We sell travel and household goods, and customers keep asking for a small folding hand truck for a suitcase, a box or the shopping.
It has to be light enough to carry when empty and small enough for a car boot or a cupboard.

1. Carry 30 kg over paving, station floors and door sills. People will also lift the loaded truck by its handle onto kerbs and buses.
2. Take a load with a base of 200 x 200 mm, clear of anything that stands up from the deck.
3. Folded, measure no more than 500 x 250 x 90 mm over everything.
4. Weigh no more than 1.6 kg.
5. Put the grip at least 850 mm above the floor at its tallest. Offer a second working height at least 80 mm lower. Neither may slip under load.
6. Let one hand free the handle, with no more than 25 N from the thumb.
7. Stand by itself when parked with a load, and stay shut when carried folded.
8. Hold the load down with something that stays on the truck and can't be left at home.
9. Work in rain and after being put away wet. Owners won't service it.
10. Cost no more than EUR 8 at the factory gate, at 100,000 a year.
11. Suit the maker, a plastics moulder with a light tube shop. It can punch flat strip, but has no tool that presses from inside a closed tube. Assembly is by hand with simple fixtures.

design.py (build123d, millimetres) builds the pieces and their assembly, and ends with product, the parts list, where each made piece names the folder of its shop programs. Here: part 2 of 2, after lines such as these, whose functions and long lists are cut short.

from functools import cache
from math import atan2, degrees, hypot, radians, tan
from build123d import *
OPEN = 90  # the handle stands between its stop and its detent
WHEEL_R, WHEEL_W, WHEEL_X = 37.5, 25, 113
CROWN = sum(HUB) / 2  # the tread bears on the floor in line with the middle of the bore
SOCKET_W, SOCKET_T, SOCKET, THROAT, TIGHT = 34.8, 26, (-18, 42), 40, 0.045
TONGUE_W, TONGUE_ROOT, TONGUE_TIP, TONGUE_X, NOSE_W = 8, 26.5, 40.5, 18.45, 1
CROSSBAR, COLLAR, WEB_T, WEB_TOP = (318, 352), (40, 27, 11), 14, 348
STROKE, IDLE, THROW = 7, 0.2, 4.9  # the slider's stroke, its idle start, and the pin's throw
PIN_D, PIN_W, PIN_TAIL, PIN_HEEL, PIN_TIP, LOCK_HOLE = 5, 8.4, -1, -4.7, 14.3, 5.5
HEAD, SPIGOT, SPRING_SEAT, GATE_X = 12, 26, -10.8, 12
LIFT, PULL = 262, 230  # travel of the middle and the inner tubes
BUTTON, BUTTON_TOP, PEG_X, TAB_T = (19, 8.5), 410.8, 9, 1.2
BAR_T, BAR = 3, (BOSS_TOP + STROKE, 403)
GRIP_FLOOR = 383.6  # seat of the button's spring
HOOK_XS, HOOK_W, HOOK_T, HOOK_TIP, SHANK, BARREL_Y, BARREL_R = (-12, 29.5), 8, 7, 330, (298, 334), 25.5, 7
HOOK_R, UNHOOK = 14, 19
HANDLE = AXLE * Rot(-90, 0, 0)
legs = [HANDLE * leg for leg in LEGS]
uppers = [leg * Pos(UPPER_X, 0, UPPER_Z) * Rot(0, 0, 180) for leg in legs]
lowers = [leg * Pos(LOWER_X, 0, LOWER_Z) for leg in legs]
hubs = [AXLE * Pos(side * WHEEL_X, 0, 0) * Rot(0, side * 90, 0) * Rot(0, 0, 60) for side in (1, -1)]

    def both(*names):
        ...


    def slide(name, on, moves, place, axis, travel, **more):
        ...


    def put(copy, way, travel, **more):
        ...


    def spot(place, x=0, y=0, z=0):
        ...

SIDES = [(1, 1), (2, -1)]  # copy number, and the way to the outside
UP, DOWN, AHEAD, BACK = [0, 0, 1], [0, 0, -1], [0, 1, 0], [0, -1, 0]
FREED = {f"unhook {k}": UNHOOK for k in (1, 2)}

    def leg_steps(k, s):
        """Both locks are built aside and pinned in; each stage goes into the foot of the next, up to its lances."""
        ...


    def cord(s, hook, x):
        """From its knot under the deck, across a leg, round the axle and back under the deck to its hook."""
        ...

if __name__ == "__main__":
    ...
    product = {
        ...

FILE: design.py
        "bodies": {
            "frame": ["Platform-1", "Axle-1", *both("Washer", "Push nut")],
            "handle": ["Crossbar-1", *both("Socket", "Outer tube", "Outer sleeve")],
            "middle": both("Middle tube", "Middle sleeve", "Lower housing", "Lower dowel", "Lower spring"),
            "inner": ["Grip body-1", "Grip cover-1", "Button spring-1", "Screw-3", "Screw-4", *both("Inner tube", "Upper housing", "Upper dowel", "Upper spring", "Rivet", "Screw")],
            "button": ["Button-1", "Release bar-1", *both("Push rod", "Slider")],
            **{f"pin {k}": [f"Lock pin-{k}"] for k in (1, 2, 3, 4)}, **{f"slider {k}": [f"Slider-{k}"] for k in (3, 4)},
            **{f"wheel {k}": [f"Wheel-{k}", f"Hub cap-{k}"] for k in (1, 2)}, **{f"hook {k}": [f"Hook-{k}"] for k in (1, 2)}},
        # The push nuts hold by their teeth, set by a punch that bottoms on the axle's end; the dowels hold by their knurl; the axle pins each outer tube in its socket
        "joins": [join for k in (1, 2) for join in (
            [f"Push nut-{k}", "Axle-1", "press"], [f"Hub cap-{k}", f"Wheel-{k}", "snap"], [f"Outer tube-{k}", f"Socket-{k}", "press"], ["Crossbar-1", f"Outer tube-{k}", "snap"],
            [f"Middle sleeve-{k}", f"Middle tube-{k}", "snap"],
            [f"Upper dowel-{k}", f"Upper housing-{k}", "press"], [f"Lower dowel-{k}", f"Lower housing-{k}", "press"])],
        # "after" is the order of use: the legs would also slide while folded. With the handle in, the upper pins hold the middle tubes too.
        # A hook hangs on the crossbar by its cord's pull, and once lifted it is taken away by hand
        "joints": [
            {"name": "unfold", "type": "hinge", "on": "frame", "moves": "handle", "at": [0, 0, WHEEL_R], "axis": [1, 0, 0], "range": [0, OPEN], "after": FREED, "holds_by": ["Socket-1", "Platform-1"]},
            slide("lift", "handle", "middle", lowers[0], AHEAD, LIFT, after={**FREED, "unfold": OPEN, "press": STROKE, "pull": PULL}, holds_by=["Lock pin-3", "Outer tube-1"]),
            slide("pull", "middle", "inner", uppers[0], AHEAD, PULL, after={**FREED, "unfold": OPEN, "press": STROKE, "upper pin 1": THROW, "upper pin 2": THROW}, holds_by=["Lock pin-1", "Middle tube-1"]),
            slide("press", "inner", "button", HANDLE * Pos(0, 0, BUTTON_TOP), BACK, STROKE),
            *[joint for k, s in SIDES for joint in (
                slide(f"upper pin {k}", "inner", f"pin {k}", uppers[k - 1], [s, 0, 0], THROW),
                slide(f"lower slider {k}", "middle", f"slider {k + 2}", lowers[k - 1], AHEAD, STROKE),
                slide(f"lower pin {k}", "middle", f"pin {k + 2}", lowers[k - 1], [s, 0, 0], THROW),
                slide(f"unhook {k}", "frame", f"hook {k}", HANDLE * Pos(HOOK_XS[k - 1], 0, WEB_TOP), AHEAD, UNHOOK, loose=True),
                {"name": f"wheel {k}", "type": "hinge", "on": "frame", "moves": f"wheel {k}", "at": spot(hubs[k - 1], z=CROWN), "axis": [1, 0, 0]})]],
        "stops": [{"joint": "unfold", "at": 0, "between": ["Outer tube-1", "Platform-1"]}, *[{"joint": "unfold", "at": OPEN, "between": [socket, "Platform-1"]} for socket in both("Socket")],
                  {"joint": "lift", "at": 0, "between": ["Lower housing-1", "Axle-1"]}, {"joint": "lift", "at": LIFT, "between": ["Lower housing-1", "Outer tube-1"]},
                  {"joint": "pull", "at": 0, "between": ["Upper housing-1", "Lower housing-1"]}, {"joint": "pull", "at": PULL, "between": ["Upper housing-1", "Middle tube-1"]},
                  {"joint": "press", "at": 0, "between": ["Button-1", "Grip cover-1"]}, {"joint": "press", "at": STROKE, "between": ["Release bar-1", "Grip body-1"]}],
        "followers": [follower for k in (1, 2) for follower in (
            {"joint": f"upper pin {k}", "between": [f"Lock pin-{k}", f"Slider-{k}", f"Middle tube-{k}"], "toward": -1},
            {"joint": f"lower slider {k}", "between": [f"Slider-{k + 2}", f"Upper housing-{k}"], "toward": 1},
            {"joint": f"lower pin {k}", "between": [f"Lock pin-{k + 2}", f"Slider-{k + 2}", f"Outer tube-{k}"], "toward": 1},
            *[{"joint": f"detent {k}{side}", "between": [f"Socket-{k}", "Platform-1"], "toward": -1} for side in "ab"])],
        "limbs": [{"name": f"detent {k}{side}", "of": f"Socket-{k}", "box": [[min(14.2 * s, 19 * s), -TONGUE_W / 2 - 0.5, TONGUE_ROOT], [max(14.2 * s, 19 * s), TONGUE_W / 2 + 0.5, SOCKET[1] + 1]],
                   "at": spot(legs[k - 1], 16.1 * s, 0, TONGUE_ROOT), "axis": [0, 0, s * way], "range": [0, 3.5]} for k, way in SIDES for side, s in (("a", 1), ("b", -1))],
        "springs": [{"copy": "Button spring-1", "from": ["inner", spot(HANDLE, z=GRIP_FLOOR)], "to": ["button", spot(HANDLE, z=BAR[0])]}, *[spring for k in (1, 2) for spring in (
            {"copy": f"Upper spring-{k}", "from": ["inner", spot(uppers[k - 1], SPRING_SEAT)], "to": [f"pin {k}", spot(uppers[k - 1], PIN_TAIL)]},
            {"copy": f"Lower spring-{k}", "from": ["middle", spot(lowers[k - 1], SPRING_SEAT)], "to": [f"pin {k + 2}", spot(lowers[k - 1], PIN_TAIL - THROW)]})]],
        "cables": [cord(-1, "hook 1", HOOK_XS[0]), cord(1, "hook 2", HOOK_XS[1])],
        # In use the cart is tilted back off its feet to roll
        "rolls": {"along": BACK, "wheels": [["wheel 1", "Wheel-1"], ["wheel 2", "Wheel-2"]]},
        "order": [
            *leg_steps(1, 1), *leg_steps(2, -1),
            {"group": "handle", "steps": [
                {"put": ["Crossbar-1"]}, put("@leg 1", BACK, 100), put("@leg 2", BACK, 100), put(both("Middle sleeve"), AHEAD, 70), put("Grip body-1", AHEAD, 50), put("Button spring-1", AHEAD, 25),
                put("Release bar-1", AHEAD, 25, turn={"at": spot(HANDLE), "axis": AHEAD, "angle": -6}), put(both("Rivet"), UP, 30), put("Button-1", AHEAD, 15), put("Grip cover-1", AHEAD, 40),
                put([f"Screw-{k}" for k in (1, 2, 3, 4)], BACK, 20)]},  # driven with the inner tubes drawn out
            {"put": ["Platform-1"]}, {"put": ["@handle"], "path": [[0, 6, 0], [0, 0, 70]]}, put("Axle-1", [1, 0, 0], 230),
            *[put(f"{name}-{k}", [s, 0, 0], 45) for k, s in SIDES for name in ("Wheel", "Washer", "Push nut", "Hub cap")],
            {"put": both("Hook"), "path": [[0, UNHOOK, 0], [0, 0, -60]]}],
        "show": [{"move": FREED, "seconds": 0.6}, {"move": {"unfold": OPEN}, "seconds": 1.4}, {"move": {"press": STROKE}, "seconds": 0.4}, {"move": {"pull": PULL}, "seconds": 0.8},
                 {"move": {"lift": LIFT}, "seconds": 0.8}, {"move": {"press": 0}, "seconds": 0.3}, {"move": {"roll": 250}, "seconds": 1.5}],
        "carries": [{"on": ["Platform-1"], "newtons": 300}],
        "spec": {"size": [226, 450, 79], "grams": 1470, "work": [{"drive": "press", "by": "finger", "out": "upper pin 1", "travel": THROW}],
                 "loads": [{"joint": "unfold", "newton_metres": 48}]}}  # the grip tilts the rated load off the feet, through the hinge's stop
